**Kick-off memo: palletizing robot on a floor stand**

Bag and carton plants ask us for a robot arm that stacks pallets on both sides of a conveyor. We plan 200 a year.

**Work**
- Carry 120 kg, gripper included, at 3.1 m from the slewing axis.
- Keep the load level everywhere, also when power fails. The load only ever needs turning about the vertical.
- Bring the tool flange to any height from 0.4 to 2.1 m above the floor, at 2.0 to 2.5 m radius.
- Slew through at least 300° at 120°/s. Turn the tool through at least 540° at 280°/s, and bring 40 kg m² to that speed within 0.6 s.
- With full load, full speed and 50 ms of delay, stop at any end of travel without breaking a link.
- Know its position after 12 months switched off.

**Place**
- Dusty indoor halls with concrete floors, behind a fence with a gate switch.
- At most 1.3 m square of floor and 1.8 t with the stand. Customers move it with a fork truck, tines up to 160 x 60 mm.

**Interfaces**
- Tool flange to ISO 9409-1-125-6-M10.
- 400 V three-phase drives in a separate cabinet, which is not part of this job.
- Air at 6 bar, and 24 V with signals, for the gripper.

**Our shop**
We build heavy machinery in batches. We have no tool room for moulds or press tools, and two fitters with a hoist assemble each robot.

## Design

## What the load asks

The payload weighs 120 x 9.81 = 1.18 kN. If it hangs 260 mm ahead of a wrist pivot, it tips the wrist with 306 N m. Something must resist that at every position, even without power.

## Keeping the load level

| Choice | Options | Decision |
|---|---|---|
| Level load | driven wrist tilt; two parallelograms | Parallelograms. A tilt drive like the flange's adds about 14 kg at 2.49 m, 0.34 kN m at the shoulder, and level then depends on its brake. |
| Elbow drive | on the turret with crank and push link; at the elbow | At the elbow. Its roughly 70 kg adds 0.86 kN m at the shoulder, but saves a third linkage beside the levelling links. |
| Waist cables | loop outside; through the axis | Through a hollow reducer. An outside loop would sweep 330° round the base. |

So four axes are driven: waist, shoulder, elbow and flange. The shoulder sits 350 mm ahead of the waist axis and 1,295 mm above the floor. The lower arm is 1,250 mm long and the forearm 1,300.

The elbow moves ±65° from square, so the two arms never come closer than 25° to a line. Shoulder to wrist is then √(1250² + 1300² + 2·1250·1300·cos 25°) = 2,490 mm. Reach is 350 + 2,490 + 260 = 3,100 mm.

The rear link's short side lies 390 back and 240 up. Over the lower arm's range, 35° back to 100° forward, it stays at least 21° from its dead points. The front rod's short side lies 340 forward and 240 up, and goes flat with the forearm 35° up; at 115° down the rod meets the lower arm. The forearm is therefore limited to 15° up and 95° down. At 15° up the rod's lever is 416 x sin 20.2° = 144 mm. Payload and wrist together tip with about 395 N m, so the rod carries 2.7 kN.

## Torque at each axis

Link masses are estimates: lower arm 270 kg, forearm 90, wrist 35, plate and links 55. I take the arms at mid-length and the plate and links at the elbow.

| Axis | Needed | Reducer, rated | Motor x ratio x 0.8 |
|---|---|---|---|
| Waist | 7.8 kN m peak gives full speed in about 0.7 s | 3,136 N m, 7,840 peak | 48 x 142 x 0.8 = 5,450 |
| Shoulder | 2.9 payload + 4.8 links − 2.3 balancer = 5.4 kN m | 7,000 N m | 48 x 183 x 0.8 = 7,030 |
| Elbow | 1.53 + 0.45 + 0.57 = 2.55 kN m | 3,724 N m | 48 x 162 x 0.8 = 6,220 |
| Flange | (40 + about 5 for the motor) kg m² x 4.89 rad/s ÷ 412 N m = 0.53 s | 412 N m | 7.2 x 81 x 0.8 = 467 |

Without the balancer the shoulder would need 7.7 kN m, above its rating. A 20 kN gas spring on a 130 mm crank closes the gap. It has no lever with the arm upright and 116 mm at full reach.

At 120°/s the waist motor runs at 20 x 142.4 = 2,850 rpm, below its 3,200. The flange motor runs at 3,780, below 4,000. Three axes share one motor size. It has 16 poles and a stack 168 long, so 48 N m asks only 15.5 kPa of the air gap.

The shoulder brake holds 60 x 183 = 11 kN m and the elbow brake 9.7, so the arm stays up without power.

## Stopping 2.6 t m²

At full reach the slewing inertia is about 2,650 kg m², which is 5.8 kJ at 120°/s. The brake gives 60 x 142 = 8.5 kN m, so the arm needs 39° plus 6° for the delay: 45°.

The end stops described below can't take 5.8 kJ. Waist and shoulder get limit switches well before their stops, at ±115° and at 15° back and 65° forward. Beyond the switch the stop circuit supervises a braking ramp, so the whole range stays usable, but slower near its ends.

A steel dog in a polyurethane sleeve is the last stop. Each absorbs about 1.1 kJ by bending and is then renewed. Its 50 mm foot sits 70 mm deep and loads its seat to about 250 MPa, so the iron must be grade 500-7, which yields at 320. The boss round the seat is still to be worked out.

## Pieces for 200 a year

Patterns and cores suit this volume. Most cast faces carry 1.5° of draft, with machining stock on such faces as the turret's deck and the horn's foot.

| Pieces | Material | Process | What it asks of the shape |
|---|---|---|---|
| Base, turret, horn, lower arm, rear link | ductile iron | sand cast, milled | core openings; bosses at dogs and bearings |
| Forearm, elbow plate, wrist bracket | aluminium A356, T6 | sand cast, bored | light, as they ride at or beyond the elbow |
| Stand, rails, cheek, panels, fork pockets | mild steel S235 | sawn or laser cut; frames welded | flat blanks, square tube ends |
| Front rod | mild steel S235 | tube welded to turned eyes | eyes bored after welding |
| Pins, motor shafts, dogs | 42CrMo4 | turned; pins and shafts hardened and ground | plain steps |
| Waist gears | 16MnCr5 | hobbed, case-hardened | backlash for the quench |
| Tool flange, spacers, keepers, cable tube | C45 | turned | round |
| Wrist barrel, caps, motor shields | 6061-T6 | turned | round |
| Motor housings; motor covers | 6063-T6; A356 | extruded; sand cast | one section; draft |

The lower arm is a box about 219 x 211 at mid-length with 10 mm walls. The forearm has 10 mm walls too. At its cable window it sees about 155 x 9.81 x 0.785 = 1.2 kN m, some 5 MPa at rest. Slewing, the rod's sideways offset and the window's notch have yet to be added, and the sum held against the alloy's fatigue strength.

The six passive pivots of wrist and links each use two 32008 taper roller bearings. A spacer between the cones is faced to give 0.03 mm of preload. At the wrist, the preload closes through the shaft and not through the fork.

## A stand that would tip

At full reach the arm and payload tip the stand with about 10 kN m. Weight restores 1,660 x 9.81 x 0.55 = 9.0 kN m. The robot must therefore be anchored, with four M20 per foot. The base's four seats are milled after welding, in one plane.

## Bought parts, cables and air

Reducers, frameless motor parts, brakes, encoders, bearings, seals, connectors and the gas spring are bought.

Eleven cables and an 8 mm air tube pass the waist. They are gripped above and below and twist over 620 mm: 165° ÷ 0.62 m = 266° per metre, against a cable rating of 360. A 46 mm conduit carries the seven that go further up the lower arm and round the elbow. Five of them run on inside the forearm.

An AA lithium cell keeps the turn counts: 2,600 mAh ÷ 0.25 mA = 10,400 h, or 14 months. It is changed from outside, while a capacitor bridges.

## Order of assembly and service

1. Weld and anchor the stand; pin and bolt the base.
2. Build the motors on the bench, then fit the waist and shoulder drives to the turret.
3. Lower the turret and screw it from below, through the stand's 360 mm opening.
4. Add horn, lower arm, balancer, cheek and fork pockets.
5. Add forearm and wrist, then rear link, front rod and elbow plate.
6. Draw in the harness, charge the balancer, grease, and master the axes with pin and key gauges.

Every gear room has a nipple, a bleed plug and a drain.

## Check against the brief

| Target | Verdict |
|---|---|
| 120 kg at 3.1 m | met on estimated link masses; the waist bearing's tilting load is still to be confirmed with its supplier |
| Level load, also without power | met by geometry and brakes; accuracy to be tested |
| Flange 0.4 to 2.1 m high at 2.0 to 2.5 m | met; 2.44 m at 2.5 m radius with the forearm 12° up |
| Slew 300° at 120°/s | met: 330° of travel. 120°/s is allowed only within ±115°, as the rest is needed for braking, but a 300° slew with full load at full reach takes 120 x 0.7 ÷ 2 = 42° to gain speed and as much to lose it, so it runs at 120°/s only within ±108° |
| Tool 540° at 280°/s, 0.6 s | met: 720°, 0.53 s |
| Stops at full load | to be tested; by estimate the waist needs 45° of the 50° past its switch, the shoulder 31° of 35° forward and 16° of 20° back; elbow and forearm below; the flange has no stop to strike |
| 12 months off | met with a fresh cell: 14 by its nominal capacity |
| 1.3 m square, 1.8 t | met: 1.10 m over the foot plates; 1.54 t estimated |
| Fork tines 160 x 60 | size met: pockets are 188 x 88 inside; the arm's pose for balance on the tines to be worked out, then tested |
| Flange, 400 V, air, 24 V | met: six M10 on 125 mm with an 80 mm pilot; 62 A peak on 70 A contacts; 10 bar unions for 6 bar; 24 V, 2 A and six signals at the wrist |
| Dust | gears and pivot bearings sealed, but the cable tube is open at its top and needs a boot round its cables, which isn't in the model yet; then to be tested |
| Fence with gate switch | the switch goes into the cabinet's stop circuit |
| Two fitters with a hoist, no moulds or press tools | no piece needs a mould or press tool of ours; the lifts are to be tried on the first robot |

Weak spots, all open until the elbow's and forearm's stops are proved at full load and the other two questions are answered:
- The elbow's dog takes 1.1 kJ. At 110°/s the elbow would bring 1.08, almost no margin. The stop circuit therefore holds it to four fifths of that speed, 88°/s, which leaves 1.08 x 0.8² = 0.69 kJ and costs some cycle time.
- The waist and elbow brakes can exceed their reducers' peak ratings, with 8.5 against 7.84 kN m and 9.7 against 9.31. The reducers' emergency-stop ratings are still to be confirmed. If they fall short, weaker brakes or larger reducers must go in, and the stopping angles be worked out again.
- Forearm pitch has no buffer of its own, only a limit switch and the brakes. A stop downward needs 18.5°, and from 95° it would end 1.5° before the rod meets the lower arm. Upward it can end at 17.5°, half way to the dead point. The switch's cam therefore ends at 80° down, with a supervised ramp from there to 95°: a stop ends at 80 + 18.5 = 98.5°, 16.5° short of the rod's contact, though the last 15° are slower.
- The gripper's socket and air union sit on the wrist, so its own leads must take the flange's 720° of twist. The buyer has yet to say whether they can; if not, the flange needs a rotary feed-through.

design.py (build123d, millimetres) builds the pieces and their assembly, and ends with product, the parts list, where each made piece names the folder of its shop programs. Its other words: bodies: what moves as one, the first standing still; joins: how the copies of a body hold; joints: a tree, each at 0 in the pose drawn; loops: pins that close a linkage; couples: gears, screws, belts and cables; cables: drawn only; order: each copy with the way it comes from, and how far; show: about six seconds of the product at work; stands: false if it is held, hung or bolted down; mounted: what a wall, door or bench holds; carries: the load of its use; yearly: how many are made in a year; spec: the ratings, loads, sizes and flows of such a product; drives: what moves each axis; tools: tool points with their payload. Part 1 of 5:

FILE: design.py
"""Four-axis palletizing robot, 120 kg at 3.1 m, on its welded stand.

The waist, shoulder, elbow and flange are driven; two parallelograms keep the flange level.
Links are drawn in the arm's side plane, with z across the arm toward its left side.
"""
import functools
import math
from collections import namedtuple

from build123d import *


STAND_HEIGHT = 620
SHOULDER = (-350, 675)  # from the waist axis and the base's underside; rearward and up
LOWER_LENGTH = 1250
FORE_LENGTH = 1300
REAR_HORN = (390, 240)  # short side of the lower parallelogram
FRONT_HORN = (-340, 240)  # short side of the upper parallelogram
FLANGE_OUT, FLANGE_DOWN = 260, 215  # from the wrist pivot
WAIST_ANGLE, LEAN, PITCH_DOWN = 2, 72, 69  # waist; lower arm from upright; forearm from level
WAIST_RANGE = (-165, 165)
LEAN_RANGE = (-35, 100)
FOLD_RANGE = (-65, 65)  # the elbow, from square
PITCH_LIMITS = (-15, 95)  # of the forearm, down from level
PITCH_RAMP = 15  # its limit switch opens this far before either limit
FLANGE_RANGE = (-360, 360)
PAYLOAD = 120

# ---------------------------------------------------------------- shop practice
DRAFT = 1.5
LEAD = 0.8  # lead-in chamfers
BREAK, CAST_EDGE = 0.5, 2  # where a hand meets them, cut edges are chamfered and cast ones rounded
SLIP = 0.04  # comes off a spigot
TIGHT = 0.04  # goes on a pressed pin that a keeper holds against its collar
NIP = 0.03  # goes on a shaft, or comes off a bore, under a large bearing's ring; comes off a keyway
BALL_NIP = 0.012  # the same for ball bearings: k5, and N7 at the motors' front
FLOAT = 0.02  # play of a bearing's ring that is pushed home by hand
PIN_NIP = 0.02  # goes on the foot of a locating pin: n6
BOND = 0.03  # comes off a shaft under a bonded hub
PITCH = {3: 0.5, 4: 0.7, 5: 0.8, 6: 1, 8: 1.25, 10: 1.5, 12: 1.75, 16: 2, 20: 2.5, 24: 3, 25: 1.5}
TAP_DRILL = {3: 2.5, 4: 3.3, 5: 4.2, 6: 5, 8: 6.8, 10: 8.5, 12: 10.2, 16: 14, 20: 17.5, 24: 21, 25: 23.5}
CLEARANCE = {3: 3.4, 4: 4.5, 5: 5.5, 6: 6.6, 8: 9, 10: 11, 12: 13.5, 16: 17.5, 20: 22, 24: 26}
HEAD = {3: 5.5, 4: 7, 5: 8.5, 6: 10, 8: 13, 10: 16, 12: 18, 16: 24, 20: 30}  # ISO 4762
SOCKET = {3: 2.5, 4: 3, 5: 4, 6: 5, 8: 6, 10: 8, 12: 10, 16: 14, 20: 17}
SPOT_FACE = {5: 10, 6: 11, 8: 15, 10: 18, 12: 20, 16: 26, 20: 33, 24: 48}
DRILL_POINT = 118
TIE_DOWN = 6.6  # holes by which large castings are screwed to the machine's table

FLIP = Rot(180, 0, 0)
SIDE = Location(Plane.YZ)  # x rearward, y up, z to the robot's left
UPWARD = Rot(-90, 0, 0)  # turns z to the side plane's up
DOWNWARD = Rot(90, 0, 0)
ALONG = Rot(0, 90, 0)  # turns z to x

Tapped = namedtuple("Tapped", "spots size depth through", defaults=[False])  # each spot's z points out of its hole
Drilled = namedtuple("Drilled", "spots d depth reamed", defaults=[False])
Sunk = namedtuple("Sunk", "spots d height")  # a flat seat at the spot, cleared this high above it
Seat = namedtuple("Seat", "place steps square", defaults=[False])  # a bore: (diameter, depth) from its mouth inward; square: no lead-in at its shoulders
Track = namedtuple("Track", "place radius start end wide deep")  # a curved slot about the place's z, with its round ends centred at these angles


def polar(radius, angle):
    return radius * math.cos(math.radians(angle)), radius * math.sin(math.radians(angle))


def ring(count, d, z=0, start=0):
    return [Pos(*polar(d / 2, start + 360 * k / count), z) for k in range(count)]


def on(place, spots):
    return [place * spot for spot in spots]


def raised(spots, height):
    return [spot * Pos(0, 0, height) for spot in spots]


def turned_over(spots):
    return [spot * FLIP for spot in spots]


# ---------------------------------------------------------------- stand
STAND_SIDE, STAND_TOP, STAND_HOLE = 880, 25, 360
STAND_SEAT, STAND_SEAT_AT, STAND_SEAT_DEEP = 210, 262, 2  # four seats for the base, milled in one plane once the stand is welded
STAND_UNDERSIDE = STAND_HEIGHT + STAND_SEAT_DEEP - STAND_TOP
HATCH, HATCH_THICK, HATCH_PCD = 420, 2, 390  # shuts the cable space from below
LEG, LEG_WALL = 120, 8
LEG_AT = (STAND_SIDE - LEG) / 2
FOOT, FOOT_THICK = 340, 20
LEG_LENGTH = STAND_UNDERSIDE - FOOT_THICK
RAIL_WIDE, RAIL_WALL, RAIL_LENGTH = 80, 6, STAND_SIDE - 2 * LEG
TOP_RAIL, LOW_RAIL, LOW_RAIL_AT = 60, 100, 295
RAIL_OUT = LEG_AT + 4
GUSSET_OUT, GUSSET_HIGH, GUSSET_THICK, GUSSET_TIP = 100, 270, 10, 12
ANCHOR = 20
ANCHOR_SPOTS = [Pos(x, y, FOOT_THICK) for x in (-125, 125) for y in (-125, 125)]
FOOT_VENT_AT = 36  # two holes vent the leg, and hold the plate to the machine's table

# ---------------------------------------------------------------- servo motors
Plug = namedtuple("Plug", "thread body high long")  # an angled socket with its plug
M40_PLUG, M23_PLUG, M17_PLUG, PLUG_PITCH = Plug(25, 40, 28, 78), Plug(20, 22, 20, 48), Plug(16, 18, 20, 48), 1.5
Circlip = namedtuple("Circlip", "thick groove groove_wide lug back hole gap")  # DIN 472
Motor = namedtuple("Motor", "side corners pilot pcd screw flats stator shrink air stack slots poles coil coil_bore front tie front_ties rear_ties "
                            "shaft nose tip key seal front_ball rear_ball spring core brake brake_long brake_pcd brake_screw brake_seat earth_angle plugs power_plug hub clip spokes")
LARGE = Motor(side=180, corners=232, pilot=114.3, pcd=200, screw=12, flats=178, stator=150, shrink=0.25, air=110, stack=168, slots=18, poles=16, coil=9, coil_bore=112, front=20, tie=6, front_ties=172, rear_ties=166,
              shaft=32, nose=15, tip=65, key=(10, 8, 40), seal=(35, 52, 7), front_ball=(35, 72, 17), rear_ball=(25, 52, 15), spring=(51.6, 43.5, 2.4), core=50,
              brake=135, brake_long=42, brake_pcd=120, brake_screw=6, brake_seat=22, earth_angle=30, plugs=40, power_plug=M40_PLUG,
              hub=(88, 8), clip=Circlip(2.5, 75, 2.65, 7.8, 6.4, 3, 9.6), spokes=8)  # 7.5 kW, 48 N m at 15.5 kPa in the air gap
SMALL = Motor(side=130, corners=165, pilot=110, pcd=145, screw=8, flats=128, stator=100, shrink=0.16, air=60, stack=70, slots=12, poles=10, coil=12, coil_bore=66, front=14, tie=5, front_ties=124, rear_ties=117,
              shaft=22, nose=12, tip=45, key=(6, 6, 25), seal=(25, 40, 7), front_ball=(25, 52, 15), rear_ball=(20, 47, 14), spring=(46.6, 39.2, 2.2), core=34,
              brake=90, brake_long=32, brake_pcd=78, brake_screw=4, brake_seat=18, earth_angle=38, plugs=28, power_plug=M23_PLUG,
              hub=(62, 7), clip=Circlip(2, 55, 2.15, 6.7, 4.7, 2.5, 7.6), spokes=0)  # 1.5 kW, 7.2 N m
PILOT_LONG, SHIELD_SPIGOT, REAR_SHIELD, COVER_SPIGOT = 8, 4, 14, 3
COIL_ROOM, COIL_EDGE, STATOR_RIM, AIR_GAP = 8, 1.5, 2.5, 0.8
ROTOR_RIM, ROTOR_HUB, ROTOR_SPOKE = 8, 4, 3  # the large rotor's magnets and yoke stand on spokes, which keeps its inertia low
# The shrink comes off the housing's bore, which is heated to 150 C to take its stator. At 130 C a fifth of it is left, and holds twenty times the peak torque.
STATOR_SCREW, STATOR_SCREW_LONG, STATOR_SCREW_ANGLE = 8, 16, 45  # a set screw keys the stack to its housing as well
STATOR_SCREW_POINT, STATOR_SCREW_IN, STATOR_KEYWAY = (5.5, 4), 3, (5.6, 3.5)  # ISO 4028 dog point; how far it enters the stack; the keyway's width and depth
PILOT_GROOVE = (-5.4, -2.6, 1.5)  # from, to, depth: for a 2 mm cord
SHAFT_LEAD, HUB_LEAD = 0.4, 0.3  # small, to leave a face at the shaft's shoulder
CLIP_PLAY = 0.2  # the front bearing locates the rotor: it is pressed and sprung against its shoulder, and a circlip stands this far behind it
SPRING_SHEET = 0.6  # the rear bearing slides in its seat, against a wave washer
BRAKE_KEY, BRAKE_HUB, BRAKE_REGISTER = (6, 6, 16), 22, 4  # a recess in the rear shield centres the brake
EARTH_POCKET = 10  # deep; its bare floor takes the earth lug, on a screw of its own
ENCODER, ENCODER_LONG, ENCODER_SEAT, ENCODER_PCD, ENCODER_LIFT = 48, 24, 10, 68, 1
COUPLING, COUPLING_HIGH, COUPLING_TAB, COUPLING_SHEET = 56, 8, 10, 0.3  # the encoder rides on the shaft, on its own bearings; this spring frame only keeps it from turning
COVER_FLANGE, COVER_WALL, COVER_END, COVER_ROOM = 8, 4, 10, 10
MOTOR_WASHER = (13, 20, 2)  # ISO 7092; spreads the M12 heads on the aluminium flange

# ---------------------------------------------------------------- two-stage cycloidal reducers
# Outsides and ratings are those of the catalogue sizes
Reducer = namedtuple("Reducer", "outside flange body back pcd count screw carrier face bore out_pcd out_angles out_screw pin pin_angle drain")
EVERY_30 = tuple(range(15, 360, 30))
WAIST_GEAR = Reducer(440, 30, 370, 30, 412, 16, 12, 330, 85, 110, 270, EVERY_30, 16, 12, 0, (105, 180))
SHOULDER_GEAR = Reducer(395, 30, 348, 95, 374, 16, 12, 310, 52, 52, 260, tuple(g + a for g in (21, 141, 261) for a in (-24, -8, 8, 24)), 20, 12, 321, (130, 201))
ELBOW_GEAR = Reducer(295, 25, 255, 80, 276, 24, 10, 225, 49, 52, 180, EVERY_30, 16, 10, 0, (90, 180))
WRIST_GEAR = Reducer(159, 16, 130, 35, 145, 16, 6, 114, 28, 35, 100, EVERY_30, 8, 6, 0, (28, 180))
WAIST_STAGE, SHOULDER_RATIO, ELBOW_RATIO, WRIST_RATIO = 35.61, 183, 162, 81
SPIGOT_DEEP = 4  # of each carrier, in its link
END_CAP = 7  # wide; shuts the carrier's bore
# Grease goes in beside the motor, through the reducer, and out by a plug in the link beyond it; a second plug beside the motor lets the air out at the first filling.
# The cored gear rooms are sealed with primer, and each carrier's face with liquid gasket.
PORT, PORT_DEEP, PORT_SEAT = 8, 10, 18
CASE_GROOVE = (-12, -8, 2.3)  # from, to, depth: for a 3 mm cord
MODULE, WHEEL_TEETH, PINION_TEETH, BACKLASH = 3, 88, 22, 0.15
GEAR_CENTRES = MODULE * (WHEEL_TEETH + PINION_TEETH) / 2
WHEEL_AT, WHEEL_WIDE, WHEEL_BORE, WHEEL_HUB_TOP = 345, 25, 106, 47
SLEEVE, SLEEVE_PCD = 170, 148
CENTRE_BALL, CENTRE_BALL_AT, CENTRE_BALL_ROOM = (120, 150, 16), 376, 0.8  # the reducer locates the wheel; the outer ring floats, with this room above it
PINION_WIDE, PINION_LONG, PINION_HUB = 29, 52, 50
TUBE, TUBE_BORE, TUBE_FLANGE, TUBE_FOOT, TUBE_LONG = 100, 88, 128, 8, 225
TUBE_SEAL, TUBE_SEAL_AT, TUBE_SEAL_MOUTH = (100, 120, 12), 397, 132  # pressed in from above, once the turret is on
TUBE_SEAL_LEDGE, TUBE_CONE = (112, 3), (93, 10)  # diameter and length of the shoulder that it stops on, and of the cone that spreads its lip
TUBE_RING, TUBE_RING_ROOM, TUBE_PLAY = (120, 3), 2.3, 0.2  # an O-ring seals the flange to the carrier, and holds it down

# ---------------------------------------------------------------- pivots: taper roller bearings 32008 in pairs
ROLLER_BORE, ROLLER_OUT, ROLLER_WIDE, CUP_WIDE = 40, 68, 19, 14.5
EYE, EYE_WIDE, EYE_GAP = 112, 62, 3
HORN_Z = 60  # far face of the horns on turret and wrist
LINK_Z = HORN_Z + EYE_WIDE + EYE_GAP
PLATE_Z = LINK_Z + EYE_WIDE + EYE_GAP
CAGE_ROOM = (65, 5)  # kept free in front of each cup
PIVOT_SEAL, WRIST_SEAL = (50, CAGE_ROOM[0], 7), (50, 68, 8)
CUP_AT, SPACER, CONE_SPACER = 12, 6, 47
CONE_AT = CUP_AT + CUP_WIDE - ROLLER_WIDE
CONE_TOP = CONE_AT + 2 * ROLLER_WIDE + SPACER
CAP, CAP_THICK, CAP_PCD, CAP_BORE = 96, 6, 82, 60
CAP_SPIGOT = EYE_WIDE - CUP_AT - 2 * CUP_WIDE - SPACER
KEEPER, KEEPER_THICK, KEEPER_SCREW, KEEPER_SINK = 52, 10, 10, 22.4  # ISO 10642 head
PIN_SHORT = 0.5  # the keeper clamps the cones and their spacer, not the pin
WRIST_INNER, WRIST_OUTER = 51, 110  # faces of the wrist's pivot bosses
WRIST_CUP, WRIST_SHOULDER = 19, 60  # the wrist's pair lies back to back in the forearm's eye, so that its preload closes through the shaft and not through the fork
WRIST_CONE = WRIST_CUP + ROLLER_WIDE
COLLAR, COLLAR_THICK, COLLAR_PROUD = 67.8, 8, 0.2  # the near cap clamps the shaft's collar in the near cheek; the far cheek floats on the sleeve
COLLAR_AT = WRIST_OUTER + COLLAR_PROUD - CAP_SPIGOT - COLLAR_THICK
WRIST_SLEEVE = 51
WRIST_BELT, WRIST_SHAFT_LEAD = 55, 2.5  # the spacer's belt passes the cups' 56.5, and keeps it near enough in line for the shaft's tip to lift it

# ---------------------------------------------------------------- hard stops, within a degree of the ranges of shoulder and elbow, and six past the waist's
# Each is a steel dog in a soft sleeve, with a thick foot sunk in its casting. It bears its drive's peak torque, 2.0 kN m of bending at most, and yields at 2.4.
# Bent, with its sleeve, it takes up 1.1 kJ and is then renewed; its seat sees 250 MPa and stays round. The elbow carries 0.69 kJ at its 88 degrees a second.
DOG, DOG_FOOT, DOG_ROOT, DOG_DEEP, DOG_OUT, DOG_FLOOR, DOG_SCREW, DOG_THREAD = 32, 50, 2, 70, 50, 19, 8, 12
DOG_BOSS_R, ELBOW_BOSS_R = 45, 40
BUFFER, BUFFER_LONG, BUFFER_GRIP = 56, 48, 0.5
STOP_LUG_R = 25
WAIST_DOG_AT = 300
STOP_R, STOP_ANGLE, STOP_SPAN = 275, 57, 11.2  # the shoulder's dog when the arm is upright, and the angle from a dog at its range's end to its lug
ELBOW_STOP_R, ELBOW_DOG_ANGLES, ELBOW_SPAN = 225, (224, 250), 15  # the same for the elbow's two, on the lower arm's head
# Waist and shoulder carry 5.8 and 2.7 kJ, too much for a dog. With 50 ms of delay their brakes need 45 degrees, and 31 forward or 16 back.
# So each has a switch that opens further than that before its stop. While it is open, the stop circuit holds the axis under a braking ramp, counted from its edge.
WAIST_FAST, LEAN_FAST = (-115, 115), (-15, 65)  # between these the switches face metal
WAIST_SWITCH_R, SHOULDER_SWITCH_AT, SWITCH_RELIEF = 231, (44, 285), (20, 6)  # under the turret's skirt, and in the horn's eye

# ---------------------------------------------------------------- mastering, with the lower arm upright and the forearm level
NOTCH = (8, 5, 12)  # wide, deep, long: at waist and flange a key gauge goes into two facing notches
SHOULDER_MASTER, ELBOW_MASTER = (8, 207, -42), (10, 200)  # at shoulder and elbow a pin gauge goes through the lower arm: diameter, radius, angle
MASTER_DEEP = 20

# ---------------------------------------------------------------- base
BASE_SIDE, BASE_PLATE, BASE_PAD, BASE_TOP, BASE_DECK = 690, 32, 50, 215, 180
BASE_FOOT_R, BASE_NECK_R, BASE_WALL = 312, 245, 16
BASE_BOLT, BASE_BOLT_AT, BASE_BOLT_SEAT = 24, (298, 222), 47  # eight M24 bolts and two pins
BASE_PIN, BASE_PIN_DEEP, BASE_PIN_AT = 20, 15, 262
BASE_FEET = 4  # the base stands on its corners
BOX_HALF, BOX_BACK, BOX_TOP = 175, 450, 205
BOX_STEP = (305, 8)  # the box is this much wider up to here
BOX_MOUTH = (290, 150, 105)  # wide, high, height of its middle
DOG_PAD, DOG_BOSS_FOOT = (68, 38), BASE_TOP - DOG_DEEP - DOG_THREAD
PANEL = (334, 190, 4)
Bulkhead = namedtuple("Bulkhead", "x cut screws")  # heavy-duty housings, sizes 24 and 16
POWER_SOCKET, SIGNAL_SOCKET, SOCKET_WIDE = Bulkhead(-105, 112, 130), Bulkhead(-40, 86, 103), 36
BOARD, BOARD_AT, BOARD_HOLES, STANDOFF = (100, 76, 1.6), (75, 22), (90, 66), 10
CELL, CELL_AT, CELL_THREAD, CELL_PITCH, CELL_FLOOR = (14.3, 50.3), (5, 45), 20, 1, -44  # an AA cell, changed from outside under a screw cap
ENCODER_PORTS, CABINET_PORT, CELL_PORT = [(-33 + 22 * n, 22) for n in range(4)], (0, -28), (27, 12)  # connectors on the board
LUGS = {6: (10, 1.7, 23, 5.5, 8), 4: (8, 1.6, 18, 4.2, 7)}  # ring terminals by their screw: wide, thick, long, barrel across and long
# The harness is gripped level under the base's deck, turns up into the tube in a free bow, and is gripped again over the turret's deck.
# It twists over the 620 between, 270 degrees a metre; the bow has 30 of slack, of which the twist takes 6
HARNESS = {"wrist power": 10, "wrist encoder": 7, "shoulder switch": 5, "waist encoder": 7, "waist power": 14, "shoulder encoder": 7, "shoulder power": 14,
           "limit switch": 5, "air": 8, "elbow encoder": 7, "elbow power": 14, "tool": 8}  # in their order round the grommet
GROMMET, GROMMET_LONG, GROMMET_PCD, GROMMET_LIP = 80, 14, 56, 3
HARNESS_PLATE, HARNESS_THICK, HARNESS_PCD, HARNESS_ANGLE = 104, 10, 176, 20
POST, POST_FLATS, POST_SCREW, POST_STUD = 150, 13, 8, 12
HANGER_AT, HANGER_DROP, HANGER_THICK, HANGER_BEND, HANGER_FOOT, HANGER_SCREWS = 186, 120, 4, 5, 38, (26, 35)  # the angle that carries the lower grommet
AIR_AT, EARTH_AT, AIR_THREAD, AIR_PITCH = (105, -50), (50, -50), 16, 1
BASE_EARTH_AT, BASE_EARTH_SEAT = (-60, 175), 56  # bare, under the deck
LOCK_WASHERS = {4: (4.3, 8, 0.5), 5: (5.3, 10, 0.6), 6: (6.4, 11, 0.7)}  # DIN 6797 A

# ---------------------------------------------------------------- turret
SKIRT_FOOT, SKIRT_BORE, WAIST_SEAT = 220, 446, 295
DECK_TOP, DECK_CAST, DECK_STEP = 410, 419, 22  # the deck is milled flat behind the step
GEAR_ROOM_TOP = 374
WAIST_MOTOR_ANGLE = 120
LEFT_PAD, RIGHT_PAD, PAD_SCREW_Z, PAD_SCREWS = 260, 275, 332, (-105, -35, 35, 105)
RING_R, RING_FAR, RING_NEAR, RING_FLOOR = 225, -104, 68, -74
RING_FLAT = 5  # the turret stands on it while its underside is milled
TURRET_TOP = SHOULDER[1] + RING_R - RING_FLAT
SHOULDER_SEAT, SHOULDER_MOTOR_FACE, MOTOR_PAD_R = 28, -110, 128
SHOULDER_PORT_R, ELBOW_PORT_R = 116, 108
STOP_LUG_TOP = RING_NEAR - 4
LIFT_BOSS, LIFT_AT, LIFT_FACE, LIFT_THREAD = 62, (-268, 433), 140, 20  # takes a lifting eye
NECK_ROWS = [(385, 72, 246, -175, 175, 60, 60), (425, 78, 290, -150, 135, 55, 55), (465, 88, 400, -112, 65, 40, 36), (520, 104, 450, -96, 60, 30, 30), (640, 134, 460, -88, 54, 26, 26)]
DECK_WALL, DECK_FLOOR, NECK_WALL, NECK_ROOM = 45, 338, 26, (-105, 70, 560)  # the deck and the neck are hollow
POCKET, POCKET_WALL, POCKET_LONG, POCKET_Z = (200, 100), 6, 340, 410
POCKET_PLATE, POCKET_PLATE_Z = (290, 160, 20), 390
CHEEK_CLAMP_AT = (-85, 468)
CHEEK_THICK, CHEEK_FRONT, CHEEK_BACK, CHEEK_FOOT, CHEEK_TOP, CHEEK_R = RIGHT_PAD - LEFT_PAD, -135, 195, 305, 690, 225
HORN_FOOT = (58, 212, 64, 216, 33)  # from and to rearward, from and to across, thick
HORN_POST = (80, 178)  # its corners in the foot
HORN_PIN = 12
HORN_LOBE, HORN_LOBE_HOLE, HORN_LOBE_HOLES = (215, 575, 75), 11, [(215, 535), (265, 580)]
HORN_SCREWS, HORN_PINS = [(x, z) for z in (150, 194) for x in (82, 188)], [(135, z) for z in (146, 198)]  # a socket passes the balancer's boss on either side
BALANCER_PIVOT, BALANCER_CRANK, BALANCER_Z = (140, 620), 130, 200
BALANCER_PIN, BALANCER_NECK, BALANCER_EYE, BALANCER_HEAD, BALANCER_HEAD_PCD = 30, 36, (64, 60), (66, 8), 51
CRANK_PIN_END, CHEEK_PIN_END = 138, 72  # the cheek's pin runs through the horn, which can bear the balancer alone
BALANCER_SPARE = (8, 2)  # stroke left at the shoulder's forward limit, and upright
BARREL, BARREL_BORE, BARREL_FROM, BARREL_TO, PISTON_ROD = 80, 64, 50, 410, 36

# ---------------------------------------------------------------- lower arm: x along it, y forward
ARM_PARTING, ARM_WALL = 130, 10
HUB_R, HUB_FAR, HUB_NEAR, HUB_DISH, HUB_FLOOR, HUB_SEAT = 195, 80, 153, 168, 118, 115
HEAD_R, HEAD_FAR, HEAD_NEAR, HEAD_DISH, HEAD_FLOOR, HEAD_SEAT = 178, 69, 182, 156, 100, 97
HUB_RELIEF, HEAD_RELIEF, RELIEF_DEEP = 108, 72, 8  # the reducers bear only round their screws
EAR, EAR_R, EAR_HOLE, EAR_FAR, EAR_NEAR, EAR_LOBE = (115, 25), 130, 91, 250, 302, 46
ARM_ROWS = [(60, -112, 122, 98, 215, 20, 45), (170, -120, 124, 100, 272, 20, 52), (290, -118, 124, 102, 306, 22, 55), (430, -111, 120, 104, 315, 22, 55),
            (620, -105, 114, 104, 315, 22, 55), (810, -100, 108, 104, 313, 22, 52), (930, -90, 100, 100, 308, 22, 48), (1030, -72, 86, 96, 294, 20, 40),
            (1125, -42, 62, 94, 268, 18, 28)]
CLAMP_PAD_Y, CLAMP_PAD_Z, CLAMPS_AT = 4, 322, (290, 360, 880, 950)
ARM_COVER, ARM_COVER_CORNER, ARM_COVER_AT = (134, 96, 2), 16, 655
ARM_WINDOW, ARM_COVER_SCREWS = (90, 64), (116, 52)  # a window for the core's print
CONDUIT, CLAMP_HIGH, CLAMP_SCREWS, CLAMP_FOOT = 46, 35, 74, (90, 24, 8)

# ---------------------------------------------------------------- forearm: x along it, y down
FORE_R, FORE_FAR, FORE_NEAR, FORE_FLOOR, FORE_WALL = 175, -84, 60, -66, 10
ELBOW_SEAT, ELBOW_MOTOR_FACE = 20, -100
FORE_ROWS = [(40, -166, 160, -57, 57, 14, 14), (150, -160, 122, -57, 57, 14, 14), (280, -148, 78, -56, 56, 14, 14), (450, -131, 50, -55, 55, 14, 14),
             (660, -111, 33, -53, 53, 14, 14), (900, -87, 30, -50, 50, 14, 14), (1120, -65, 38, -46, 46, 14, 14), (1290, -50, 48, -43, 43, 14, 14)]
FORE_ROOM = (115, 1225)
FORE_WINDOW, FORE_WINDOW_AT, FORE_WINDOW_TURN = (140, 70), (515, -40), 3
FORE_WINDOW_BEVEL = 53  # from here outward its rim is cast with a bevel, which spares hands and cables
FORE_OUTLET, FORE_OUTLET_AT = 40, 1200
OUTLET_TOP, OUTLET_LONG = -61, 14  # its grommet
OUTLET_BORES = {"wrist power": (0, 11), "air": (0, 0), "wrist encoder": (0, -11), "tool": (11, 0), "limit switch": (-10, 0)}
FORE_END = WRIST_INNER - EYE_GAP
FORE_LUG_FACES = (-20, 54)
LIMIT_CAM, LIMIT_AT, LIMIT_GAP, LIMIT_SWITCH, LIMIT_LONG, LIMIT_PITCH = 78, (70, 188), 2, 12, 72, 1  # a switch on the wrist reads a cam on the nose

# ---------------------------------------------------------------- levelling links
PLATE_FACES, PLATE_WEB = (195, 204, 246), 212  # far face, parting, near face; floor of the pockets
PLATE_OUTLINE = [(0, 0, 52), (250, -20, -150), (*REAR_HORN, 48), (20, 760, -570), (*FRONT_HORN, 48), (-400, -200, -375)]
PLATE_POCKETS = [[(-250, 200, 22), (-62, 66, 14), (-30, 156, 18)], [(20, 88, 14), (66, 74, 14), (92, 160, 16), (22, 158, 16)], [(134, 122, 12), (300, 207, 26), (140, 170, 16)]]
PLATE_CLAMP = (-205, 268)
LINK_BOW, LINK_DEEP, LINK_THICK, LINK_WEB, LINK_FLANGE, LINK_BAYS = 175, 86, 50, 10, 11, 3
ROD, ROD_WALL, ROD_SEAT = 54, 4, 47

# ---------------------------------------------------------------- wrist
WRIST_R, WRIST_BORE, SHELL_BORE = 105, 170, 186
BRACKET_FOOT, BRACKET_RING, WRIST_MOTOR_FACE, WRIST_SEAT = -104, -70, -98, -163
WRIST_CHEEK = (86, 108)
NEAR_CHEEK = [(0, 0, 50), (-20, 330, -270), (*FRONT_HORN, 46), (-270, -76, 20), (-205, -76, 20)]
FAR_CHEEK = [(0, 0, 50), (-170, 170, -185), (-275, -50, 16), (-275, -76, 20), (-205, -76, 20)]
WRIST_WINDOW = [(-208, 6, 10), (-98, 4, 8), (-214, 70, 10)]
TOOL_SOCKET_AT, TOOL_SOCKET_THREAD, TOOL_SOCKET_TAIL = (-112, -28), 16, 15  # 24 V and signals for the gripper
SHELL_RISE = (18, -0.4, 0.95)  # its rim: height on the axis, slope rearward, slope to the left
BARREL_OUT, BARREL_FOOT, BARREL_FLANGE, BARREL_FLOOR, BARREL_PCD = 174, -185, 14, -120, 191
TOOL, TOOL_PCD, TOOL_PILOT, TOOL_PILOT_DEEP, TOOL_SCREW, TOOL_PIN = 160, 125, 80, 8, 10, 10  # ISO 9409-1-125-6-M10: 160 h8 rim, 80 H7 pilot, 10 H7 pin


# ================================================================ sketches and features
def profile(points):
    """A half section through (radius, z), to revolve about z."""
    return Face(Wire.make_polygon([(r, 0, z) for r, z in points]))


def stepped(*steps, inside=False, lead=LEAD):
    """(radius, z) along a shaft or bore of steps (diameter, from, to), with its outside corners chamfered."""
    way, points = (1 if inside else -1), []
    for k, (d, low, high) in enumerate(steps):
        for other, z, along in ((k - 1, low, 1), (k + 1, high, -1)):
            rise = (steps[other][0] - d) / 2 * way if 0 <= other < len(steps) else 2 * lead
            cut = min(lead, rise / 2)
            corner = [(d / 2 + way * cut, z), (d / 2, z + along * cut)] if cut > 0 else [(d / 2, z)]
            points += corner[::along]
    return points


def half_section(outside, inside=None):
    return profile(outside + (inside[::-1] if inside else [(0, outside[-1][1]), (0, outside[0][1])]))


def band(bore, outside, low, high, lead=0.5):
    return half_section(stepped((outside, low, high), lead=lead), stepped((bore, low, high), inside=True, lead=lead))


def outline(circles):
    """A face whose rim runs anticlockwise round circles (x, y, radius); a negative radius is a hollow curve."""
    runs = []
    for (x0, y0, r0), (x1, y1, r1) in zip(circles, circles[1:] + circles[:1]):
        angle = math.atan2(y1 - y0, x1 - x0) - math.acos((r0 - r1) / math.hypot(x1 - x0, y1 - y0))
        out = Vector(math.cos(angle), math.sin(angle))
        runs.append((Vector(x0, y0) + out * r0, Vector(x1, y1) + out * r1))
    edges = []
    for (a, b), (c, _) in zip(runs, runs[1:] + runs[:1]):
        edges += [Edge.make_line(a, b), Edge.make_tangent_arc(b, b - a, c)]
    return Face(Wire(edges))


def oblong(x0, x1, y0, y1, r):
    return outline([(x0 + r, y0 + r, r), (x1 - r, y0 + r, r), (x1 - r, y1 - r, r), (x0 + r, y1 - r, r)])


def disc(x, y, r):
    return Face(Wire.make_circle(r, Plane((x, y, 0))))


def drafted(face, start, end, edge=0, taper=DRAFT):
    """The face drawn from height start to end, narrowing as it goes, with its far edge rounded."""
    way = math.copysign(1, end - start)
    with BuildPart() as block:
        extrude(face.moved(Pos(0, 0, start)), abs(end - start), dir=(0, 0, way))
        draft(block.faces().filter_by(Plane.XY, reverse=True), Plane((0, 0, start), z_dir=(0, 0, way)), taper)
        if edge:
            fillet(block.faces().sort_by(Axis.Z)[-1 if way > 0 else 0].edges(), edge)
    return block.part


def slab(face, low, parting, high, edge):
    """A cast plate with draft both ways from its parting."""
    with BuildPart() as plate:
        add([drafted(face, parting, low, edge), drafted(face, parting, high, edge)])
    return plate.part


def blend(shape, radius):
    """Joins the shape to the casting that is being built, with a fillet where they meet."""
    add(shape)
    fillet(edges(Select.NEW), radius)


def rims(part):
    """The outer edges of a plate's lowest and highest face."""
    faces = part.faces().sort_by(Axis.Z)
    return [edge for face in (faces[0], faces[-1]) for edge in face.outer_wire().edges()]


def face_at(part, place):
    """The largest face that lies in the place's plane."""
    plane = Plane(place)
    return part.faces().filter_by(plane).filter_by(lambda face: plane.contains(face.center(), 0.01)).sort_by(SortBy.AREA)[-1]


def section(x, y0, y1, z0, z1, r0, r1, parting, taper):
    """A rounded box across x, which leans in from its parting."""
    lean = math.tan(math.radians(taper))
    halves = []
    for z, r in ((z0, r0), (z1, r1)):
        inset = lean * abs(z - parting)
        corners = Wire.make_polygon([(y0, parting), (y0 + inset, z), (y1 - inset, z), (y1, parting)])
        halves += [e for e in corners.fillet_2d(r, [v for v in corners.vertices() if abs(v.Y - z) < 0.01]).edges() if abs(e.center().Y - parting) > 0.01]
    return Wire(halves).moved(Location(Plane.YZ.offset(x)))


def row_at(rows, x):
    """The row at x, on curves that pass through the given rows and never overshoot them."""
    k = max([0] + [i for i in range(len(rows) - 1) if rows[i][0] <= x])
    rates = [[(v - u) / (b[0] - a[0]) for u, v in zip(a, b)] for a, b in zip(rows, rows[1:])]
    slopes = [rates[0], *([2 * p * q / (p + q) if p * q > 0 else 0 for p, q in zip(a, b)] for a, b in zip(rates, rates[1:])), rates[-1]]
    h = rows[k + 1][0] - rows[k][0]
    t = (x - rows[k][0]) / h
    return [(1 + 2 * t) * (1 - t) ** 2 * a + t * (1 - t) ** 2 * h * p + t * t * (3 - 2 * t) * b + t * t * (t - 1) * h * q for a, b, p, q in zip(rows[k], rows[k + 1], slopes[k], slopes[k + 1])]


def body(rows, parting, wall=0, span=None, count=13, taper=DRAFT):
    """A loft through rows (x, y0, y1, z0, z1, low radius, high radius); with a wall, the room inside it."""
    first, last = span or (rows[0][0], rows[-1][0])
    even = [row_at(rows, first + (last - first) * k / (count - 1)) for k in range(count)]
    return Solid.make_loft([section(x, y0 + wall, y1 - wall, z0 + wall, z1 - wall, max(r0 - wall, 6), max(r1 - wall, 6), parting, taper) for x, y0, y1, z0, z1, r0, r1 in even])


def point_of(d):
    return d / 2 / math.tan(math.radians(DRILL_POINT / 2))


def drill_depth(holes):
    return holes.depth + (0 if holes.through else 3 * PITCH[holes.size])


def cutter(feature):
    """What a hole, seat, spot face or track takes away, about its own z."""
    if isinstance(feature, Track):
        with BuildPart() as slot:
            with BuildSketch():
                SlotArc(Edge.make_three_point_arc(*[polar(feature.radius, a) for a in (feature.start, (feature.start + feature.end) / 2, feature.end)]), feature.wide)
            extrude(amount=feature.deep, dir=(0, 0, -1))
        return slot.part
    if isinstance(feature, Seat):
        tops = [0] + [depth for _, depth in feature.steps]
        steps = [(d, -depth, -top) for (d, depth), top in zip(feature.steps, tops)][::-1]
        plain, wall = stepped(*steps, inside=True, lead=0), stepped(*steps, inside=True)
        points = plain[:-1] + wall[-2:] if feature.square else plain[:1] + wall[2:]
    elif isinstance(feature, Sunk):
        points = [(feature.d / 2, 0), (feature.d / 2, feature.height)]
    elif isinstance(feature, Drilled):
        points = [(0, -feature.depth - point_of(feature.d)), (feature.d / 2, -feature.depth), (feature.d / 2, 0)]
    elif feature.through:
        points = [(feature.size / 2, -feature.depth), (feature.size / 2, 0)]
    else:
        core, deep = TAP_DRILL[feature.size], drill_depth(feature)
        points = [(0, -deep - point_of(core)), (core / 2, -deep), (core / 2, -feature.depth), (feature.size / 2, -feature.depth), (feature.size / 2, 0)]
    return Solid.revolve(profile(([(0, points[0][1])] if points[0][0] else []) + points + [(0, points[-1][1])]), 360, Axis.Z)


def machine(*features):
    """Cuts the features from the part that is being built."""
    for feature in features:
        tool = cutter(feature)
        add([tool.moved(spot) for spot in ([feature.place] if isinstance(feature, (Seat, Track)) else feature.spots)], mode=Mode.SUBTRACT)


def notch(place):
    """What a mastering notch takes away. The place lies on a rim; its x points out over it, its z out of the face."""
    with BuildPart() as slot:
        with BuildSketch():
            SlotOverall(2 * NOTCH[2], NOTCH[0])
        extrude(amount=NOTCH[1], both=True)
    return slot.part.moved(place)


def relief(place, radius, start, end):
    """A track over which a switch faces no metal, from tip to tip."""
    tip = math.degrees(SWITCH_RELIEF[0] / 2 / radius)
    return Track(place, radius, start + tip, end - tip, *SWITCH_RELIEF)


def clear(spots, size, depth):
    return Drilled(spots, CLEARANCE[size], depth)


def threads(*groups, pitch=None):
    """Tapped holes, as the product lists them."""
    return [{"male": False, "d": g.size, "pitch": pitch or PITCH[g.size], "from": list(spot.position), "to": list((spot * Pos(0, 0, -g.depth)).position)} for g in groups for spot in g.spots]


def gear_face(teeth):
    """An involute spur gear with a tooth on +x."""
    pitch = MODULE * teeth / 2
    base, root, tip = pitch * math.cos(math.radians(20)), pitch - 1.25 * MODULE, pitch + MODULE
    roll = lambda r: math.degrees(math.sqrt(max(r / base, 1) ** 2 - 1) - math.acos(min(base / r, 1)))
    half = lambda r: 90 / teeth - math.degrees(BACKLASH / 2 / pitch) + roll(pitch) - roll(r)
    radii = [max(base, root) + (tip - max(base, root)) * k / 4 for k in range(5)]
    edges = []
    for k in range(teeth):
        mid, following = 360 * k / teeth, 360 * (k + 1) / teeth
        up, down = [[polar(r, mid + side * half(r)) for r in radii] for side in (-1, 1)]
        edges += [Edge.make_spline(up), Edge.make_three_point_arc(up[-1], polar(tip, mid), down[-1]), Edge.make_spline(down[::-1]),
                  Edge.make_three_point_arc(polar(root, mid + half(root)), polar(root, (mid + following) / 2), polar(root, following - half(root)))]
        if base > root:
            edges += [Edge.make_line(polar(root, mid - half(root)), up[0]), Edge.make_line(down[0], polar(root, mid + half(root)))]
    return Face(Wire(edges))


BOTTOM = (Align.CENTER, Align.CENTER, Align.MIN)
TOP = (Align.CENTER, Align.CENTER, Align.MAX)


# ================================================================ what the joints ask of their housings
def case_spots(gear):
    return ring(gear.count, gear.pcd, 0, 180 / gear.count)


def output_spots(gear):
    return [Pos(*polar(gear.out_pcd / 2, a), gear.face) for a in gear.out_angles]


def pin_spot(gear):
    return Pos(*polar(gear.out_pcd / 2, gear.pin_angle), gear.face)


def case_holes(place, gear):
    return Tapped(on(place, case_spots(gear)), gear.screw, 2 * gear.screw + 2)


def pin_hole(place, gear):
    return Drilled([place * pin_spot(gear) * FLIP], gear.pin, 1.5 * gear.pin + 0.5, True)


def drain_spot(gear, wall=0):
    return Pos(*polar(*gear.drain), gear.face + wall)


def drain_holes(place, gear, wall, sunk):
    """Through this wall of a link, in line with the passage in its carrier."""
    spots = [place * drain_spot(gear, wall)]
    return [Sunk(spots, PORT_SEAT, sunk), Tapped(spots, PORT, PORT_DEEP, wall <= PORT_DEEP), Drilled(spots, TAP_DRILL[PORT], wall)]


def dog_seat(place):
    return Seat(place, [(DOG_FOOT, DOG_DEEP)])


def dog_holes(places):
    return Tapped(raised(places, -DOG_DEEP), DOG_SCREW, DOG_THREAD, True)


def post_holes(spots, sunk):
    return [Sunk(spots, 20, sunk), Tapped(spots, POST_SCREW, POST_STUD + 2)]


def motor_spots(motor, z=0):
    return ring(4, motor.pcd, z, 45)


def motor_holes(place):
    """Blind, so that no screw passes the pilot's O-ring by."""
    return Tapped(on(place, motor_spots(LARGE)), LARGE.screw, 22)


def cap_holes(place):
    """For a pivot's cap; place is the middle of the eye's outer face."""
    return Tapped(on(place, ring(4, CAP_PCD, 0, 45)), 5, 13)


def bearing_seat(place):
    return Seat(place, [(ROLLER_OUT - NIP, EYE_WIDE - CUP_AT), (CAGE_ROOM[0], EYE_WIDE)], square=True)


def pin_seat(place):
    return Seat(place, [(ROLLER_BORE, EYE_WIDE)])


def clamp_spots(place):
    return on(place, [Pos(x * CLAMP_SCREWS / 2, 0, 0) for x in (-1, 1)])


def eye_boss(x, y, low, parting, wide=EYE_WIDE):
    return slab(disc(x, y, EYE / 2), low, parting, low + wide, 3)


def round_wall(thin, thick, step):
    """What a hollow leaves round a reducer: more from the step on."""
    return Solid.revolve(half_section([(thin, -200), (thin, step - 15), (thick, step), (thick, 200)]), 360, Axis.Z)


# ================================================================ base
WAIST_CARRIER = Pos(0, 0, WAIST_SEAT) * FLIP
CARRIER_Z = WAIST_SEAT - WAIST_GEAR.face
BASE_BOLT_SPOTS = [Rot(0, 0, a) * Pos(x, y, BASE_BOLT_SEAT) for a in range(0, 360, 90) for x, y in (BASE_BOLT_AT, BASE_BOLT_AT[::-1])]
BASE_PIN_SPOTS = [Pos(x * BASE_PIN_AT, x * BASE_PIN_AT, 0) for x in (-1, 1)]
DECK_SEATS = BASE_DECK + 2  # level of the spot faces under the deck
BASE_SCREW_SPOTS = raised(on(WAIST_CARRIER, output_spots(WAIST_GEAR)), CARRIER_Z - DECK_SEATS)
PANEL_PLACE = Location(Plane((0, BOX_BACK, BOX_MOUTH[2]), x_dir=(-1, 0, 0), z_dir=(0, 1, 0)))
PANEL_SPOTS = [Pos(x * (PANEL[0] / 2 - 10), y * (PANEL[1] / 2 - 10), 0) for x in (-1, 0, 1) for y in (-1, 1)]
WAIST_DOG = Pos(0, WAIST_DOG_AT, BASE_TOP)
WAIST_SWITCH = Tapped([Pos(0, WAIST_SWITCH_R, DECK_SEATS) * FLIP], LIMIT_SWITCH, BASE_TOP - DECK_SEATS, True)
HANGER = Rot(0, 0, -90) * Pos(HANGER_AT, 0, BASE_DECK)
HANGER_SPOTS = [Pos(-HANGER_SCREWS[0], y * HANGER_SCREWS[1], 0) * FLIP for y in (-1, 1)]
BASE_EARTH = Pos(*BASE_EARTH_AT, DECK_SEATS) * FLIP
BASE_NOTCH = Rot(0, 0, 180) * Pos(BASE_NECK_R, 0, BASE_TOP)
WAIST_DRAIN = drain_holes(WAIST_CARRIER, WAIST_GEAR, CARRIER_Z - DECK_SEATS, 4)
BASE_SEAT = Seat(Pos(0, 0, BASE_TOP), [(WAIST_GEAR.carrier, BASE_TOP - CARRIER_Z), (TUBE_FLANGE, BASE_TOP - CARRIER_Z + TUBE_FOOT), (TUBE_BORE + 4, BASE_TOP - BASE_DECK)])
BASE_FROM_ABOVE = [clear(on(WAIST_CARRIER, turned_over(output_spots(WAIST_GEAR))), WAIST_GEAR.out_screw, CARRIER_Z - BASE_DECK), pin_hole(WAIST_CARRIER, WAIST_GEAR),
                   Sunk(BASE_BOLT_SPOTS, SPOT_FACE[BASE_BOLT], 10), clear(BASE_BOLT_SPOTS, BASE_BOLT, BASE_BOLT_SEAT), dog_holes([WAIST_DOG])]
BASE_FROM_BELOW = [Sunk(BASE_SCREW_SPOTS, SPOT_FACE[WAIST_GEAR.out_screw], 4), Drilled(turned_over(BASE_PIN_SPOTS), BASE_PIN, 2 * BASE_PIN - BASE_PIN_DEEP + 0.5, True),
                   Tapped(on(HANGER, HANGER_SPOTS), POST_SCREW, 18), Sunk(WAIST_SWITCH.spots, 26, 5), Sunk([BASE_EARTH], BASE_EARTH_SEAT, 4), Tapped([BASE_EARTH], 6, 16), *WAIST_DRAIN]
BASE_TIES = Drilled([Pos(x * 322, y * 140, BASE_PLATE) for x in (-1, 1) for y in (-1, 1)], TIE_DOWN, BASE_PLATE)
BASE_FROM_BEHIND = [Tapped(on(PANEL_PLACE, PANEL_SPOTS), 6, 15)]


def base_outline():
    corner, waist = BASE_SIDE / 2 - 70, BASE_SIDE / 2 - 8
    return outline([(*polar(math.hypot(x, y), a + turn), r) for a in range(0, 360, 90) for x, y, turn, r in ((waist + 1500, 0, 0, -1500), (corner, corner, 45, 70))])


def base_corner(inner):
    (a, b), corner = BASE_BOLT_AT, BASE_SIDE / 2 - 70
    return outline([(a, b - 14, 38), (corner, corner, 64), (b - 14, a, 38), (inner, inner, 30)])


def dog_pad():
    return oblong(-DOG_PAD[0], DOG_PAD[0], WAIST_DOG_AT - DOG_PAD[1], WAIST_DOG_AT + DOG_PAD[1], 30)


@functools.cache
def base_outside():
    with BuildPart() as base:
        add(drafted(base_outline(), BASE_FEET, BASE_PLATE, 6))
        with PolarLocations(0, 4):  # raised corners for the bolts, and the feet under them
            add([drafted(base_corner(190), BASE_PLATE - 8, BASE_PAD, 6), drafted(base_corner(232), BASE_FEET + 1, 0)])
        with BuildSketch(Plane.XZ):
            with BuildLine():
                FilletPolyline((BASE_FOOT_R + 16, BASE_PLATE - 4), (BASE_FOOT_R, BASE_PLATE + 10), (BASE_NECK_R + 2, BASE_TOP - 28), (BASE_NECK_R, BASE_TOP), radius=25)
                Polyline((BASE_NECK_R, BASE_TOP), (0, BASE_TOP), (0, BASE_PLATE - 4), (BASE_FOOT_R + 16, BASE_PLATE - 4))
            make_face()
        revolve(axis=Axis.Z)
        fillet(base.edges(Select.NEW), 8)
        half, back, step = BOX_HALF + 5, BOX_BACK + 30, BOX_STEP[1]
        side = [(half + step - 12, 112, 12), (half + step - 12, BOX_STEP[0] - 14, 12), (half + 12, BOX_STEP[0] + 6, -12), (half - 12, back - 12, 12)]
        blend(drafted(outline(side + [(-x, y, r) for x, y, r in side[::-1]]), BASE_FEET, BOX_TOP, 8), 5)  # connector box
        split(bisect_by=Plane(PANEL_PLACE), keep=Keep.BOTTOM)
        blend(drafted(dog_pad(), BOX_TOP - 1, BASE_TOP), 5)
    return base.part


@functools.cache
def base_room():
    with BuildPart() as room:  # open underneath
        with BuildSketch(Plane.XZ):
            Polygon((0, -10), (BASE_FOOT_R - BASE_WALL + 2, -10), (BASE_FOOT_R - BASE_WALL, BASE_PLATE + 8), (BASE_NECK_R - BASE_WALL + 4, BASE_DECK), (0, BASE_DECK), align=None)
        revolve(axis=Axis.Z)
        fillet(room.edges().filter_by(GeomType.CIRCLE).sort_by(Axis.Z)[-1], 14)
    return room.part


def base_passage(beyond=1):
    with BuildPart() as passage:
        with BuildSketch(Plane(PANEL_PLACE).offset(beyond)):
            RectangleRounded(*BOX_MOUTH[:2], 14)
            with Locations((0, BOX_MOUTH[1] / 2)):
                Rectangle(BOX_MOUTH[0], 4, mode=Mode.SUBTRACT)
        extrude(amount=-beyond - BOX_BACK + 150)
        add(drafted(dog_pad(), BOX_TOP, DOG_BOSS_FOOT, 8), mode=Mode.SUBTRACT)  # the dog's seat reaches down into it
    return passage.part


def make_base():
    with BuildPart() as base:
        add(base_outside())
        add([base_room(), base_passage(), notch(BASE_NOTCH)], mode=Mode.SUBTRACT)
        machine(BASE_SEAT, dog_seat(WAIST_DOG), WAIST_SWITCH, *BASE_FROM_ABOVE, *BASE_FROM_BELOW, *BASE_FROM_BEHIND, BASE_TIES)
    return base.part


# ================================================================ turret: z up, y rearward
WAIST_MOTOR = Pos(*polar(GEAR_CENTRES, WAIST_MOTOR_ANGLE), DECK_TOP) * Rot(0, 0, WAIST_MOTOR_ANGLE + 90)
SHOULDER_CASE = SIDE * Pos(*SHOULDER, SHOULDER_SEAT)
SHOULDER_MOTOR = SIDE * Pos(*SHOULDER, SHOULDER_MOTOR_FACE) * FLIP * Rot(0, 0, -90)
LEFT_PAD_SPOTS = on(SIDE, [Pos(y, PAD_SCREW_Z, LEFT_PAD) for y in PAD_SCREWS])
RIGHT_PAD_SPOTS = on(SIDE, [Pos(y, PAD_SCREW_Z, -RIGHT_PAD) * FLIP for y in PAD_SCREWS])
HORN_SPOTS = [Pos(x, y, DECK_TOP) for y, x in HORN_SCREWS]
HORN_PIN_SPOTS = [Pos(x, y, DECK_TOP) for y, x in HORN_PINS]
WAIST_PORTS = [Pos(x, 40, DECK_TOP) for x in (165, -168)]
SHOULDER_PORTS = on(SHOULDER_MOTOR, [Pos(x * SHOULDER_PORT_R, 0, 0) for x in (1, -1)])
TURRET_WAIST_SEAT = Seat(Pos(0, 0, SKIRT_FOOT) * FLIP, [(SKIRT_BORE, WAIST_SEAT - SKIRT_FOOT), (WAIST_GEAR.body, WAIST_SEAT - SKIRT_FOOT + WAIST_GEAR.back + 3)])
TURRET_CENTRE_SEAT = Seat(Pos(0, 0, GEAR_ROOM_TOP) * FLIP, [(CENTRE_BALL[1] + FLOAT, CENTRE_BALL_AT + CENTRE_BALL[2] + CENTRE_BALL_ROOM - GEAR_ROOM_TOP),
                                                            (CENTRE_BALL[0] + 16, TUBE_SEAL_AT - TUBE_SEAL_LEDGE[1] - GEAR_ROOM_TOP), (TUBE_SEAL_LEDGE[0], DECK_CAST + 1 - GEAR_ROOM_TOP)], square=True)
TURRET_SEAL_MOUTH = Sunk([Pos(0, 0, DECK_TOP)], TUBE_SEAL_MOUTH, DECK_CAST - DECK_TOP + 1)
TURRET_SEAL_SEAT = Seat(Pos(0, 0, DECK_TOP), [(TUBE_SEAL[1], DECK_TOP - TUBE_SEAL_AT)])
SKIRT_RELIEF = relief(TURRET_WAIST_SEAT.place, WAIST_SWITCH_R, WAIST_FAST[1] - 90, WAIST_FAST[0] + 270)

TURRET_MOTOR_SEAT = Seat(WAIST_MOTOR, [(LARGE.pilot, 12)])
TURRET_SHOULDER_SEAT = Seat(SIDE * Pos(*SHOULDER, RING_NEAR), [(SHOULDER_GEAR.outside + 5, RING_NEAR - SHOULDER_SEAT), (SHOULDER_GEAR.body, RING_NEAR - SHOULDER_SEAT + 34)])
TURRET_PILOT_SEAT = Seat(SHOULDER_MOTOR, [(LARGE.pilot, RING_FLOOR - SHOULDER_MOTOR_FACE)])
STOP_LUG_ANGLES = (STOP_ANGLE + LEAN_RANGE[0] - STOP_SPAN, STOP_ANGLE + LEAN_RANGE[1] + STOP_SPAN)
TURRET_POSTS = ring(2, HARNESS_PCD, DECK_TOP, HARNESS_ANGLE)
TURRET_NOTCH = Rot(0, 0, 180) * Pos(BASE_NECK_R, 0, SKIRT_FOOT) * FLIP
TURRET_MASTER = Drilled([SIDE * Pos(*SHOULDER, RING_NEAR) * Pos(*polar(SHOULDER_MASTER[1], 90 + SHOULDER_MASTER[2]))], SHOULDER_MASTER[0], MASTER_DEEP, True)
TURRET_TIES = [Drilled([Pos(x, y, DECK_CAST) for y in (-138, 196) for x in (LEFT_PAD - 24, 24 - RIGHT_PAD)], TIE_DOWN, DECK_CAST - WAIST_SEAT + 4),
               Drilled([SIDE * Pos(*SHOULDER, STOP_LUG_TOP) * Pos(*polar(STOP_R, a)) for a in STOP_LUG_ANGLES] + [SIDE * Pos(-WAIST_DOG_AT, WAIST_SEAT, STOP_LUG_TOP)], TIE_DOWN, STOP_LUG_TOP + 22)]
TURRET_FROM_BELOW = [case_holes(WAIST_CARRIER, WAIST_GEAR)]
TURRET_FROM_ABOVE = [motor_holes(WAIST_MOTOR), Tapped(HORN_SPOTS, 16, 20), Drilled(HORN_PIN_SPOTS, HORN_PIN, 1.5 * HORN_PIN + 0.5, True),
                     Tapped(WAIST_PORTS, PORT, PORT_DEEP), *post_holes(TURRET_POSTS, DECK_CAST - DECK_TOP + 1)]
TURRET_FROM_LEFT = [case_holes(SHOULDER_CASE, SHOULDER_GEAR), Tapped(LEFT_PAD_SPOTS, 16, 30), TURRET_MASTER, Tapped([SIDE * Pos(*LIFT_AT, LIFT_FACE)], LIFT_THREAD, 32)]
TURRET_FROM_RIGHT = [motor_holes(SHOULDER_MOTOR), Tapped(RIGHT_PAD_SPOTS, 16, 30), Tapped(SHOULDER_PORTS, PORT, PORT_DEEP)]
TURRET_PORTS = [Drilled(WAIST_PORTS, TAP_DRILL[PORT], DECK_TOP - GEAR_ROOM_TOP + 1), Drilled(SHOULDER_PORTS, TAP_DRILL[PORT], RING_FLOOR - SHOULDER_MOTOR_FACE + 1)]


def deck_outline(wall=0):
    left, right = LEFT_PAD - 46, 46 - RIGHT_PAD
    return outline([(x, y, r - wall) for x, y, r in ((0, 0, 256), (left, -118, 50), (left, 176, 50), (0, 120, 170), (right, 176, 50), (right, -118, 50))])


@functools.cache
def turret_outside():
    """As cast: the deck and its side pads still have their stock."""
    reach, fall = RIGHT_PAD + 30, (RIGHT_PAD + 30) * math.tan(math.radians(DRAFT))
    with BuildPart() as turret:
        with BuildSketch(Plane.XY.offset(WAIST_SEAT - 10)):
            add(deck_outline())
        extrude(amount=DECK_CAST - WAIST_SEAT + 20)
        with BuildSketch(Plane.XZ):
            Polygon((0, WAIST_SEAT - 4), (reach, WAIST_SEAT - 4 + fall), (reach, DECK_CAST - fall), (0, DECK_CAST), (-reach, DECK_CAST - fall), (-reach, WAIST_SEAT - 4 + fall), align=None)
        extrude(amount=reach, both=True, mode=Mode.INTERSECT)
        fillet(turret.edges().filter_by(Axis.Z, reverse=True).filter_by(lambda edge: edge.length < 1.5 * reach), CAST_EDGE)  # the deck's rims, not its ridges
        with Locations((0, 0, SKIRT_FOOT)):
            Cylinder(BASE_NECK_R, WAIST_SEAT - SKIRT_FOOT + 10, align=BOTTOM)
        fillet(turret.edges(Select.NEW), 8)
        add(body(NECK_ROWS, 0, taper=4).moved(SIDE * Rot(0, 0, 90)))
        add(slab(disc(*SHOULDER, RING_R), RING_FAR, 0, RING_NEAR, 12).moved(SIDE))
        blend(drafted(disc(*SHOULDER, MOTOR_PAD_R), RING_FAR + 1, SHOULDER_MOTOR_FACE).moved(SIDE), 5)
        for angle in STOP_LUG_ANGLES:  # lugs for the lower arm's buffer
            blend(slab(outline([(RING_R - 25, 0, STOP_LUG_R + 6), (STOP_R, 0, STOP_LUG_R)]), -20, 0, STOP_LUG_TOP, 6).moved(SIDE * Pos(*SHOULDER) * Rot(0, 0, angle)), 8)
        add(drafted(disc(*LIFT_AT, LIFT_BOSS / 2 + 3), 0, LIFT_FACE, 4).moved(SIDE))
        lug = -WAIST_DOG_AT
        add(slab(outline([(lug, SKIRT_FOOT + 22, 20), (-240, SKIRT_FOOT + 16, 14), (-238, WAIST_SEAT + 80, 14), (lug, WAIST_SEAT + 20, 20)]), -19, 0, 19, 5).moved(SIDE))  # meets the waist buffer
    return turret.part


@functools.cache
def turret_gear_room():
    with BuildPart() as room:
        add(body(NECK_ROWS, 0, NECK_WALL, (GEAR_ROOM_TOP - 6, NECK_ROOM[2]), 9).moved(SIDE * Rot(0, 0, 90)))
        with Locations((NECK_ROOM[0], 0, DECK_FLOOR)):
            Box(NECK_ROOM[1] - NECK_ROOM[0], 800, 300, align=(Align.MIN, Align.CENTER, Align.MIN), mode=Mode.INTERSECT)
        revolve(half_section([(207, DECK_FLOOR), (207, DECK_TOP), (300, DECK_TOP + 55), (300, NECK_ROWS[-1][0])]), Axis.Z, mode=Mode.INTERSECT)
        add(round_wall(RING_R - 22, RING_R - 5, -10).moved(SIDE * Pos(*SHOULDER)), mode=Mode.SUBTRACT)
        add(slab(deck_outline(DECK_WALL), DECK_FLOOR, DECK_FLOOR + 18, GEAR_ROOM_TOP, 3))
        with Locations((0, 0, WAIST_SEAT)):
            Cylinder(WAIST_GEAR.body / 2 - 4, DECK_FLOOR - WAIST_SEAT + 5, align=BOTTOM)
        with Locations(WAIST_MOTOR * Pos(0, 0, -11)):
            Cylinder(LARGE.pilot / 2 - 4, DECK_TOP - DECK_FLOOR - 16, align=TOP)
            Cylinder(KEEPER / 2 + 5, DECK_TOP - DECK_FLOOR, align=TOP)  # for the pinion's keeper, clear of the case screws
    return room.part


def turret_ring_room():
    return drafted(disc(*SHOULDER, SHOULDER_GEAR.body / 2 + 5), SHOULDER_SEAT - 32, RING_FLOOR, 10).moved(SIDE)


def deck_stock():
    """What is milled off the deck, behind its step, with the chamfer round its back."""
    with BuildPart() as stock:
        with Locations((0, DECK_STEP, DECK_TOP - BREAK - 1)):
            Box(600, 300, 15, align=(Align.CENTER, Align.MIN, Align.MIN))
        add(drafted(deck_outline(-1), DECK_TOP - BREAK - 1, DECK_TOP, taper=45), mode=Mode.SUBTRACT)
    return stock.part


def turret_rims(turret):
    """Milled faces, each with its edges that lie open: the deck's back, the foot of each side pad, and all round the shoulder motor's face."""
    deck, left, right, motor = [face_at(turret, place) for place in (WAIST_MOTOR, LEFT_PAD_SPOTS[0], RIGHT_PAD_SPOTS[0], SHOULDER_MOTOR)]
    back = deck.outer_wire().edges().filter_by_position(Axis.Y, POCKET_PLATE[0] / 2, math.inf)
    return [(deck, back), *[(pad, pad.edges().filter_by(Axis.Y).sort_by(Axis.Z)[:1]) for pad in (left, right)], (motor, motor.outer_wire().edges())]
